**Kick-off: evacuated conical urine tube, 8 mL**

Hospital and clinic laboratories want to move urine from the collection cup to the centrifuge without anyone pouring it. We need a sterile, single-use evacuated tube with a conical end for sediment. It fills itself on the cup's needle port, then goes to the laboratory and is spun, opened and emptied. It will live in racks and need not stand.

**Must fit**
- Racks and carriers for 16x100 tubes: holes 16.3 to 17.5 mm, pitch 19.5 mm. The body is 15.2 to 16 mm across over its upper third and 99 to 101 mm long without its closure. The closure is at most 18 mm across.
- Needle ports 19 to 20 mm across, with a sheathed needle 0.8 to 1.2 mm thick.

**Targets**
- Draw 8 mL within 10%, with a visible mark at 8 mL.
- Keep that draw for 18 months at 4 to 25 °C.
- Need no more than 20 N to push onto the needle.
- Open with a gloved hand at no more than 40 N, without a pop, and close again.
- Hold 50 kPa from inside, for the transport leak test.
- Survive 600 g for 5 minutes on a hard flat carrier floor, and 3,000 g on a cushion or conical seat.
- Offer a writing field of at least 45 x 25 mm and a clear strip at least 10 mm wide for seeing the sample.
- Weigh no more than 11 g empty.
- Arrive sterile, with nothing added to the sample. The outside may be wiped with alcohol.

**Business**
Volume is 10 million a year. This is a cheap disposable, so every gram and every second of handling counts.

We have clean-room assembly and packing. Our suppliers cover glass forming, label printing, plastics moulding and extrusion, metal pressing, rubber goods, machining and contract sterilising.

# The design

**What the brief turns into**

- Drawing 8 mL takes more than 8 mL of room, because the air left inside is only compressed, never removed.
- The vacuum puts about 0.8 bar on every wall from outside, for as long as the tube lies in open air.
- A tube filled to 8.8 mL weighs about 18.3 g. At 600 g that is 0.0183 x 9.81 x 600 = 108 N on the tip; at 3,000 g it is 539 N.
- The leak test pushes the closure out with 0.05 MPa x 154 mm² = 7.7 N.

**Getting enough room inside a 16 mm tube**

1. **Use the full 16 mm at the mouth, with a 1 mm wall.** About 10.2 mL lies below the closure, 0.8 mL in a hollow in the closure and 0.1 mL around it: 11.1 mL. Evacuated to 23 kPa absolute, this draws 11.1 x (1 - 23/101) = 8.6 mL when new. The 1.4 mL above the lower limit of 7.2 mL is the reserve for air that seeps in.
   - A 15.2 mm body with the same wall leaves about 9.9 mL and draws 7.6 mL, which uses up most of the reserve.
   - A 1.5 mm wall leaves about 9.5 mL, draws 7.3 mL and adds about 2 g, which breaks the mass limit.

2. **Make the tube of clear copolyester, in a PET grade.** It is clear, tough and a fair gas barrier. Polypropylene lets far more air through, and glass can break in the centrifuge. Strength doesn't set the wall: the hoop stress from the vacuum is only 0.08 x 8 / 1 = 0.6 MPa. Gas barrier, moulding and spinning matter more.

**Closing a tube that a needle must enter**

3. **Use a push-in rubber stopper, not a screw cap.** An 18 mm cap on a 16 mm body leaves 1 mm a side for thread and cap wall together. Necking in the mouth would make room, but it costs bore, adds a thread to the tool and still needs a rubber disc for the needle. A stopper is one piece, and a flat plate can press a whole rack of them home.

4. **Make it of siliconised butyl rubber**, for its low gas leakage and because it closes again behind a needle.

5. **Let squeeze do the sealing and holding.** The free plug is 14.6 mm across in a nominal 14 mm bore. Its wall is about 2.9 mm thick, so it is squeezed by 11 to 12% along the sealing band. The estimated force on the bore is 48 N. Over about 420 mm² of contact that averages 0.11 MPa, about 1.4 times the vacuum. At a friction coefficient of 0.6 it takes 29 N to start the stopper moving, against 7.7 N in the leak test.

6. **Give the needle a thin target.** A well 5 mm deep and a hollow from below leave a 3 mm diaphragm. Without them the needle would have to cross 20.5 mm of rubber. The diaphragm spans the rim, from 1 mm below to 2 mm above, so most of the sealing band has the hollow behind it and can give inward.

7. **Size the head for port and fingers.** It is 17.5 mm across, which leaves 0.75 to 1.25 mm a side in the port, and 7 mm high for gripping.

**Letting air out first, then sealing**

8. **Cut two vent slots in the skirt.** They are 2.2 mm wide and start 6.5 mm below the head, under an unbroken band. Set 7.5 mm short of home, the stopper shows 1 mm of open slot above the rim, and air can leave. Beside the slots the skirt keeps the full 14.6 mm for 3 mm, so it grips the bore and the stopper stays put. Piercing each tube to evacuate it would be slower and leave a puncture.

9. **Use the same slots for opening.** They vent after about 6 mm of pull, while the skirt still guides the stopper. By then the 2.5 mL of air above an 8.6 mL draw has grown to 3.4 mL, which puts it 101 x 0.9 / 3.4 = 27 kPa below the air outside. It is clear after 13.5 mm.

10. **Open the mouth wider than the plug.** A 1 mm lead-in, rounded at both edges, ends more than 15 mm across. The band slides in without meeting a sharp corner.

**Collecting sediment and bearing on the tip**

11. **Keep the cone smooth inside.** It is about 30 degrees included outside and 36 degrees inside, because the wall thickens from 1 mm to about 1.7 mm toward the tip. The floor is a 1.9 mm radius.

12. **End the tip in a small flat foot.** It is 4 mm across, with the moulding gate sunk in a dimple 1.8 mm across and 0.2 mm deep, so the scar doesn't touch the carrier. The ring left is 10 mm² and carries 108 / 10 = 11 MPa at 600 g. A wider foot would carry more, but it would leave less of the round tip to bear on a conical seat.

**Marking and seeing the sample**

13. **Let the label's upper edge be the fill mark.** The 8.00 mL level lies 71.2 mm above the tip, so the top of a 51 x 32 mm paper label goes there. No separate mark has to be moulded. One millimetre of label error is 0.14 mL. The label leaves a clear strip more than 13 mm wide.

**Making ten million a year**

- **Tube:** injection moulded in a polished multi-cavity tool, parted at the rim and gated at the tip, away from the seal. The barrel has 0.5 degrees of draft inside and out, so its wall stays even. Nothing is undercut, so it strips straight off the core.
- **Stopper:** compression moulded in sheets, trimmed, washed and siliconised. The mould parts 1.5 mm up the head, which keeps flash off the sealing band. Well, hollow and slots all draw along the axis.
- **Label:** bought on a reel, kiss-cut, self-adhesive, with round corners.
- **Pack:** a bought bag of gas-tight foil laminate, sealed with about 50 kPa of air left round the tubes. It isn't in the model yet. In open air the reserve lasts only about 13 months, 5 too few. The pack cuts the pressure that drives air in from 101 - 23 = 78 kPa to 50 - 23 = 27 kPa, so 18 months in it use up no more than 18 x 27 / 78 = 6.2 months in open air would.

**Order of assembly**

1. Rack the tubes and blow them clean.
2. Press each stopper in until it stands 7.5 mm short of home.
3. Pump the chamber down to about 21 kPa and press the stoppers home onto the rims. The last 6 mm of travel compress the air left inside to 23 kPa.
4. Check seated height on all, and draw on samples.
5. Roll on the label with its upper edge at 71.2 mm.
6. Pack the tubes close together in the foil bag, and pump it down and seal it so that about 50 kPa is left once the foil has drawn tight. Print the use-by date on it.
7. Sterilise by electron beam, through the foil. PET doesn't bear an autoclave.

**Check against the brief**

| Target | Verdict |
|---|---|
| Rack and carrier fit | Holes, pitch, length and head met: 16 mm in holes of at least 16.3 mm, at most 15.7 mm over the label; heads of 17.5 mm, 2 mm apart; 100 mm long. Body size open: 15.4 to 16 mm over the upper third puts the rim on the upper limit, so the drawing must allow it no plus tolerance |
| Needle port | Met: at least 0.75 mm a side |
| Draw and mark | Draw to be tested: 8.6 mL worked when new, only 0.2 mL under the upper limit. Mark met, at 8.00 mL |
| 18 months' storage | To be tested; 18 months in the sealed foil pack use up about 6 of the estimated 13 months' reserve. An ageing test in the pack must set the date |
| Push onto needle, 20 N | To be tested; estimated 15 N |
| Opening, 40 N, no pop; closing | To be tested; 29 N worked, but it depends on friction. No pop isn't shown, as air enters across about 27 kPa when the slots open; if samples pop, the slots must start nearer the head |
| 50 kPa from inside | To be tested; 7.7 N against an estimated 29 N of friction |
| 600 g on a hard flat floor | To be tested; 11 MPa on the foot |
| 3,000 g on a cushion or conical seat | To be tested; estimated wall stress is under 22 MPa |
| Writing field, clear strip | Met: 51 x 32 mm, more than 13 mm |
| 11 g empty | Met: 5.9 + 3.2 + 0.2 = 9.3 g |
| Sterile, nothing added; alcohol wipe | To be tested, the stopper's silicone film and the label included |
| Cheap disposable | Not costed: two moulded pieces, a label and a share of a foil pack, to be priced at 10 million a year before release |

**Trade-offs and open points**

- The small foot keeps the tip round for conical seats but limits hard flat floors to 600 g. At about 3,000 g the ring would reach yield.
- One squeeze sets sealing, holding and opening force. The twist works out at 29 N x 7 mm = about 200 N mm, but friction could make it several times that. Both pull and twist must be measured on first samples, after sterilising, because radiation softens butyl.
- The draft takes the barrel below 15.2 mm in its lower 54 mm, so it sits loosely at the bottom of a rack.
- The 18 months count on a sealed pack. Once it is opened, the tubes must be used within 6 months, and before the date; the pack must say so. This stays open: it rests on an estimated 13 - 6.2 = 6.8 months of reserve, so the ageing test must cover opened packs too, and the buyer must be asked whether such a limit will do. A bag that has gone slack has leaked and is rejected. The foil also presses on the tubes, so the ageing test must check that they stay round.

design.py (build123d, millimetres) builds the pieces and their assembly, and ends with product, the parts list, where each made piece names the folder of its shop programs. Its other words: bodies: what moves as one, the first standing still; joins: how the copies of a body hold; joints: a tree, each at 0 in the pose drawn; holds_by: the pair that keeps a setting, or hand, or load; flexible: thin and springy; stops: copies that meet at the end of a range; order: each copy with the way it comes from, and how far; show: about six seconds of the product at work; stands: false if it is held, hung or bolted down; comes_out: pulls right out; tube: a soft hose that may be pinched shut; in_place: wound, tied or threaded where it sits; yearly: how many are made in a year; spec: the ratings, loads, sizes and flows of such a product; fills: oil, gas, sand, potting or vacuum in a vessel, not drawn.

FILE: design.py
from math import degrees, radians, sqrt, tan

from build123d import *


# Tube, measured from its tip; the barrel mates with racks and centrifuge carriers for 16x100 tubes
TUBE_D, TUBE_L = 16, 100
WALL = 1
DRAFT = 0.5
SHOULDER_Z = 20
BAND_D, BAND_Z = 14, 17.5
CONE_D, CONE_Z = 13.5, 14.7
CONE_ANGLE = 15
RING_STEP = 0.1  # the two fine rings that bound the band
TIP_R = 3.4
TIP_WALL = 1.5  # the cone thickens toward the tip, which bears the tube in a centrifuge
FOOT_D = 4  # the ring round the gate, on which the tip bears
DIMPLE_D, DIMPLE_DEPTH, DIMPLE_DRAFT = 1.8, 0.2, 30  # keeps the gate's scar off a carrier's floor
LEAD_W, LEAD_L, LEAD_R = 0.5, 1, 0.3  # lead-in at the mouth, wider than the plug
BORE_D = TUBE_D - 2 * WALL

# Stopper, measured from the underside of its head, which enters a urine cup's needle port of 19 to 20
HEAD_D, HEAD_TOP_D, HEAD_H = 17.5, 17, 7
BRIM_H, BRIM_STEP = 1.5, 0.1  # the trimmed brim, which ends in the mould's seam
OVERSIZE = 0.6  # of the free plug over the bore
PLUG_D, PLUG_L = BORE_D + OVERSIZE, 13.5
SEAL_L = 6.5  # the unbroken band above the vent slots
LAND_L = 3  # the skirt keeps the band's diameter so far beside the slots, and holds the stopper half seated
SKIRT_D = 13.2
NOSE_D, NOSE_L, NOSE_R = 11.8, 1.2, 2
HOLLOW_D = 9
ROOF_D, ROOF_R = 8.8, 2  # upper end of the hollow
WELL_D, WELL_FLOOR_D, WELL_DEPTH, WELL_R = 8, 6, 5, 1.5  # needle well
DIAPHRAGM = 3  # level with the rim, so that the band below it gives inward
SLOT_W = 2.2
EDGE_R = 0.5

# Label, a stock size on a reel
LABEL_L = 51
LABEL_W = 32  # round the barrel
LABEL_T = 0.1
LABEL_START = -147  # degrees from +x to its near edge
LABEL_TOP = 71.2  # its upper edge is the fill line, at the level of 8 mL
LABEL_BOTTOM = LABEL_TOP - LABEL_L
LABEL_R = 1.5


def barrel_r(z):
    """Outside radius of the barrel at height z."""
    return TUBE_D / 2 - (TUBE_L - z) * tan(radians(DRAFT))


def make_tube():
    """Clear barrel with a shoulder, a band and a sediment cone."""
    centre_z = sqrt(TIP_R**2 - (FOOT_D / 2)**2)
    floor_r = TIP_R - TIP_WALL
    with BuildPart() as tube:
        with BuildSketch(Plane.XZ):
            with BuildLine():
                tip = CenterArc((0, centre_z), TIP_R, -90, 90 - CONE_ANGLE)
                Polyline(tip @ 1, (CONE_D / 2 - RING_STEP, CONE_Z), (CONE_D / 2, CONE_Z),
                         (BAND_D / 2 - RING_STEP, BAND_Z), (BAND_D / 2, BAND_Z),
                         (barrel_r(SHOULDER_Z), SHOULDER_Z), (TUBE_D / 2, TUBE_L), (0, TUBE_L), tip @ 0)
            make_face()
        revolve(axis=Axis.Z)
        # Foot, with the gate sunk in its middle
        split(bisect_by=Plane.XY)
        with BuildSketch():
            Circle(DIMPLE_D / 2)
        extrude(amount=DIMPLE_DEPTH, taper=DIMPLE_DRAFT, mode=Mode.SUBTRACT)
        # The inside is smooth, so that sediment slides to the tip
        with BuildSketch(Plane.XZ):
            with BuildLine():
                floor = CenterArc((0, DIMPLE_DEPTH + TIP_WALL + floor_r), floor_r, -90, 90 - CONE_ANGLE)
                Polyline(floor @ 1, (CONE_D / 2 - RING_STEP - WALL, CONE_Z), (BAND_D / 2 - RING_STEP - WALL, BAND_Z),
                         (barrel_r(SHOULDER_Z) - WALL, SHOULDER_Z), (barrel_r(TUBE_L - LEAD_L) - WALL, TUBE_L - LEAD_L),
                         (BORE_D / 2 + LEAD_W, TUBE_L), (0, TUBE_L), floor @ 0)
            make_face()
        revolve(axis=Axis.Z, mode=Mode.SUBTRACT)
        # Both edges of the lead-in are rounded, as the sealing band slides over them
        fillet(tube.edges().filter_by(GeomType.CIRCLE).filter_by_position(Axis.Z, TUBE_L - LEAD_L, TUBE_L).sort_by(SortBy.RADIUS)[:2], LEAD_R)
    return tube.part


def make_stopper():
    """Pierceable push-in stopper: head, sealing band and slotted skirt."""
    floor_z = HEAD_H - WELL_DEPTH
    roof_z = floor_z - DIAPHRAGM
    with BuildPart() as stopper:
        with BuildSketch(Plane.XZ) as section:
            Polygon((0, roof_z), (ROOF_D / 2, roof_z), (HOLLOW_D / 2, -PLUG_L), (NOSE_D / 2, -PLUG_L),
                    (SKIRT_D / 2, NOSE_L - PLUG_L), (PLUG_D / 2, -SEAL_L - LAND_L), (PLUG_D / 2, 0),
                    (HEAD_D / 2, 0), (HEAD_D / 2, BRIM_H), (HEAD_D / 2 - BRIM_STEP, BRIM_H), (HEAD_TOP_D / 2, HEAD_H),
                    (WELL_D / 2, HEAD_H), (WELL_FLOOR_D / 2, floor_z), (0, floor_z), align=None)
            for z, radius in ((roof_z, ROOF_R), (floor_z, WELL_R), (HEAD_H, EDGE_R), (0, EDGE_R), (-PLUG_L, EDGE_R), (NOSE_L - PLUG_L, NOSE_R)):
                fillet([v for v in section.vertices() if v.X > 0 and abs(v.Y - z) < 1e-6], radius)
        revolve(axis=Axis.Z)
        # Two opposite vent slots, open at the skirt's end
        with BuildSketch(Plane.XZ):
            with Locations((0, -SEAL_L)):
                RectangleRounded(SLOT_W, PLUG_L, EDGE_R, align=(Align.CENTER, Align.MAX))
        extrude(amount=HEAD_D / 2, both=True, mode=Mode.SUBTRACT)
    return stopper.part


def make_label():
    """Self-adhesive writing label as it lies on the barrel, its near edge on +x."""
    low, high = barrel_r(LABEL_BOTTOM), barrel_r(LABEL_TOP)
    wrap = degrees(LABEL_W / ((low + high) / 2))
    with BuildPart() as label:
        with BuildSketch(Plane.XZ):
            Polygon((low, LABEL_BOTTOM), (low + LABEL_T, LABEL_BOTTOM), (high + LABEL_T, LABEL_TOP), (high, LABEL_TOP), align=None)
        revolve(axis=Axis.Z, revolution_arc=wrap)
        # Round corners
        for angle, side in ((0, 1), (wrap, -1)):
            with BuildSketch(Plane.YZ.rotated((0, 0, angle))):
                for z, up in ((LABEL_BOTTOM, 1), (LABEL_TOP, -1)):
                    with Locations((0, z)):
                        Rectangle(2 * LABEL_R, 2 * LABEL_R)
                        with Locations((side * LABEL_R, up * LABEL_R)):
                            Circle(LABEL_R, mode=Mode.SUBTRACT)
            extrude(amount=TUBE_D, mode=Mode.SUBTRACT)
    return label.part


if __name__ == "__main__":
    assembly = Compound(children=[
        Location((0, 0, 0)) * make_tube(),  # Tube-1
        Location((0, 0, TUBE_L)) * make_stopper(),  # Stopper-1
        Location((0, 0, 0), (0, 0, LABEL_START)) * make_label(),  # Label-1
    ])

LIFT = 20  # of the stopper, until it is well clear of the mouth
VENT = SEAL_L + 1  # half seated: the slots stand open above the rim, and the land grips the bore
VACUUM = 0.8  # bar, the rated difference across wall, plug and diaphragm
SQUEEZE = 48  # N, of the seated plug on the bore
STUCK, SLIDING = 0.6 * SQUEEZE, 0.45 * SQUEEZE  # N of friction, siliconised butyl on PET
HEAD_GRIP = [HEAD_D / 2, 0, TUBE_L + HEAD_H / 2]
HEAD_TOP = [(WELL_D + HEAD_TOP_D) / 4, 0, TUBE_L + HEAD_H]
BARREL_GRIP = [barrel_r(TUBE_L - PLUG_L), 0, TUBE_L - PLUG_L]
FAR_GRIP = [barrel_r(SHOULDER_Z + 10), 0, SHOULDER_Z + 10]  # stays outside the cup's port
PLUG_IN_BORE = ["Stopper-1", "Tube-1"]

product = {
    "name": "Evacuated conical urine tube, 8 mL, 16 x 100",
    "yearly": 10_000_000,
    "pieces": {
        "Tube": {"folder": "tube", "material": "copolyester", "finish": "clear"},
        "Stopper": {"folder": "stopper", "material": "rubber", "finish": "#e3c800 rubber"},  # butyl for its gas barrier, with a film of silicone oil
        "Label": {"bought": f"self-adhesive paper roll label {LABEL_L} x {LABEL_W}, kiss-cut on a liner", "material": "card", "finish": "white card",
                  "grams": 0.16, "flexible": True},
    },
    "bodies": {"tube": ["Tube-1", "Label-1"], "stopper": ["Stopper-1"]},
    "joins": [["Label-1", "Tube-1", "glue"]],
    "joints": [{"name": "stopper", "type": "turn-slide", "on": "tube", "moves": "stopper", "at": [0, 0, TUBE_L], "axis": [0, 0, 1],
                "range": [0, LIFT], "comes_out": True, "holds_by": PLUG_IN_BORE}],
    "stops": [{"joint": "stopper.slide", "at": 0, "between": PLUG_IN_BORE}],
    "order": [{"put": ["Tube-1"]},
              {"put": ["Stopper-1"], "from": [0, 0, 1], "travel": LIFT},  # held at VENT by its land while a chamber is pumped down, then is pressed home
              {"put": ["Label-1"], "in_place": "wound"}],  # peeled off its liner and rolled on
    "show": [{"move": {"stopper.turn": 30}, "seconds": 0.8},
             {"move": {"stopper.slide": VENT, "stopper.turn": 60}, "seconds": 1.2},
             {"move": {"stopper.slide": LIFT}, "seconds": 1.5},
             {"move": {"stopper.slide": VENT}, "seconds": 1.5},
             {"move": {"stopper.slide": 0, "stopper.turn": 0}, "seconds": 1}],
    "fills": [{"in": "Tube-1", "of": "vacuum", "litres": 0.011}],  # air at 23 kPa absolute: 8.6 mL of draw when new, a reserve for storage
    "stands": False,
    "spec": {
        "size": [HEAD_D, HEAD_D, TUBE_L + HEAD_H], "grams": 9.3,
        "materials": {"Tube": "PET", "Stopper": "butyl rubber, siliconised"}, "draw_ml": [7.2, 8.8],
        "mates": [["Tube-1", "16x100"]],
        "wetted": ["Tube-1", "Stopper-1"], "meets": ["water", "urine"], "range_c": [4, 25], "bar": VACUUM,
        "rcf": 3000, "carrier": "16x100 hole with a cushion or conical seat; 600 rcf on a hard flat floor",
        "loads": [{"in": "Tube-1", "bar": -VACUUM}, {"in": "Stopper-1", "bar": -VACUUM},  # from outside, all through storage
                  {"in": "Tube-1", "bar": 0.5}],  # from inside, the leak test for transport
        # The vent slots; urine enters by the cup's needle, whose puncture closes again and is not drawn
        "flows": [{"of": "air", "bar": VACUUM, "in": [0, 0, LABEL_TOP], "out": [0, -HEAD_D / 2 - 1, TUBE_L + 1],
                   "open": {"stopper.slide": VENT}, "shut": {"stopper.slide": 0}, "bore": 1}],
        "acts": [
            {"act": "lift", "mate": "bench rack", "grip": "Tube-1", "at": BARREL_GRIP, "by": ["weight"],
             "curve": [[0, 0], [1, 0.09], [60, 0.09]], "source": "worked"},
            {"act": "push onto the cup's needle and hold until full", "mate": "urine cup needle port", "grip": "Tube-1", "at": FAR_GRIP,
             "by": ["needle piercing the diaphragm", "needle sheath"],  # from where the sheath meets the well's floor
             "curve": [[0, 0], [3, 3], [6, 10], [7, 5], [14, 7], [15, 15]], "source": "usual values for cup ports"},
            {"act": "pull off the cup's needle", "mate": "urine cup needle port", "grip": "Tube-1", "at": FAR_GRIP,
             "by": ["needle drag in the diaphragm"], "curve": [[0, 0], [1, 1.5], [9, 3], [12, 0.2], [15, 0.2]], "source": "estimated"},
            {"act": "tube into centrifuge carrier", "mate": "16x100 hole", "grip": "Tube-1", "at": BARREL_GRIP, "by": ["weight"],
             "curve": [[0, -0.17], [79, -0.17], [80, 0]], "source": "worked"},
            {"act": "tube from hole", "mate": "16x100 hole", "grip": "Tube-1", "at": BARREL_GRIP, "by": ["weight"],
             "curve": [[0, 0], [1, 0.17], [80, 0.17]], "source": "worked"},
            {"act": "twist the stopper loose", "joint": "stopper.turn", "from": 0, "to": 30, "grip": "Stopper-1", "at": HEAD_GRIP, "hold": "Tube-1",
             "by": [PLUG_IN_BORE], "curve": [[0, 0], [4, STUCK * BORE_D / 2], [10, SLIDING * BORE_D / 2], [30, SLIDING * BORE_D / 2]], "source": "worked"},
            {"act": "push cap open", "joint": "stopper.slide", "from": 0, "to": LIFT, "grip": "Stopper-1", "at": HEAD_GRIP, "hold": "Tube-1",
             "by": [PLUG_IN_BORE], "source": "worked",  # a straight pull, with or without the twist
             "curve": [[0, 0], [0.3, STUCK], [2, 15], [4, 11], [6, 8], [SEAL_L, 3], [VENT, 2], [SEAL_L + LAND_L + 0.5, 0.03], [LIFT, 0.03]]},
            {"act": "lift and pour off", "mate": "bench rack", "grip": "Tube-1", "at": BARREL_GRIP, "by": ["weight"],
             "curve": [[0, 0], [1, 0.14], [60, 0.14]], "source": "worked"},  # the lift only, without the tilt of 120 degrees
            {"act": "push cap close", "joint": "stopper.slide", "from": LIFT, "to": 0, "grip": "Stopper-1", "at": HEAD_TOP, "hold": "Tube-1",
             "by": [PLUG_IN_BORE], "source": "worked",
             "curve": [[LIFT, 0], [SEAL_L + LAND_L + 0.5, 0], [VENT, 2.5], [SEAL_L, 4], [4, 10], [2, 16], [0.3, 24], [0, 30]]},
        ],
    },
}
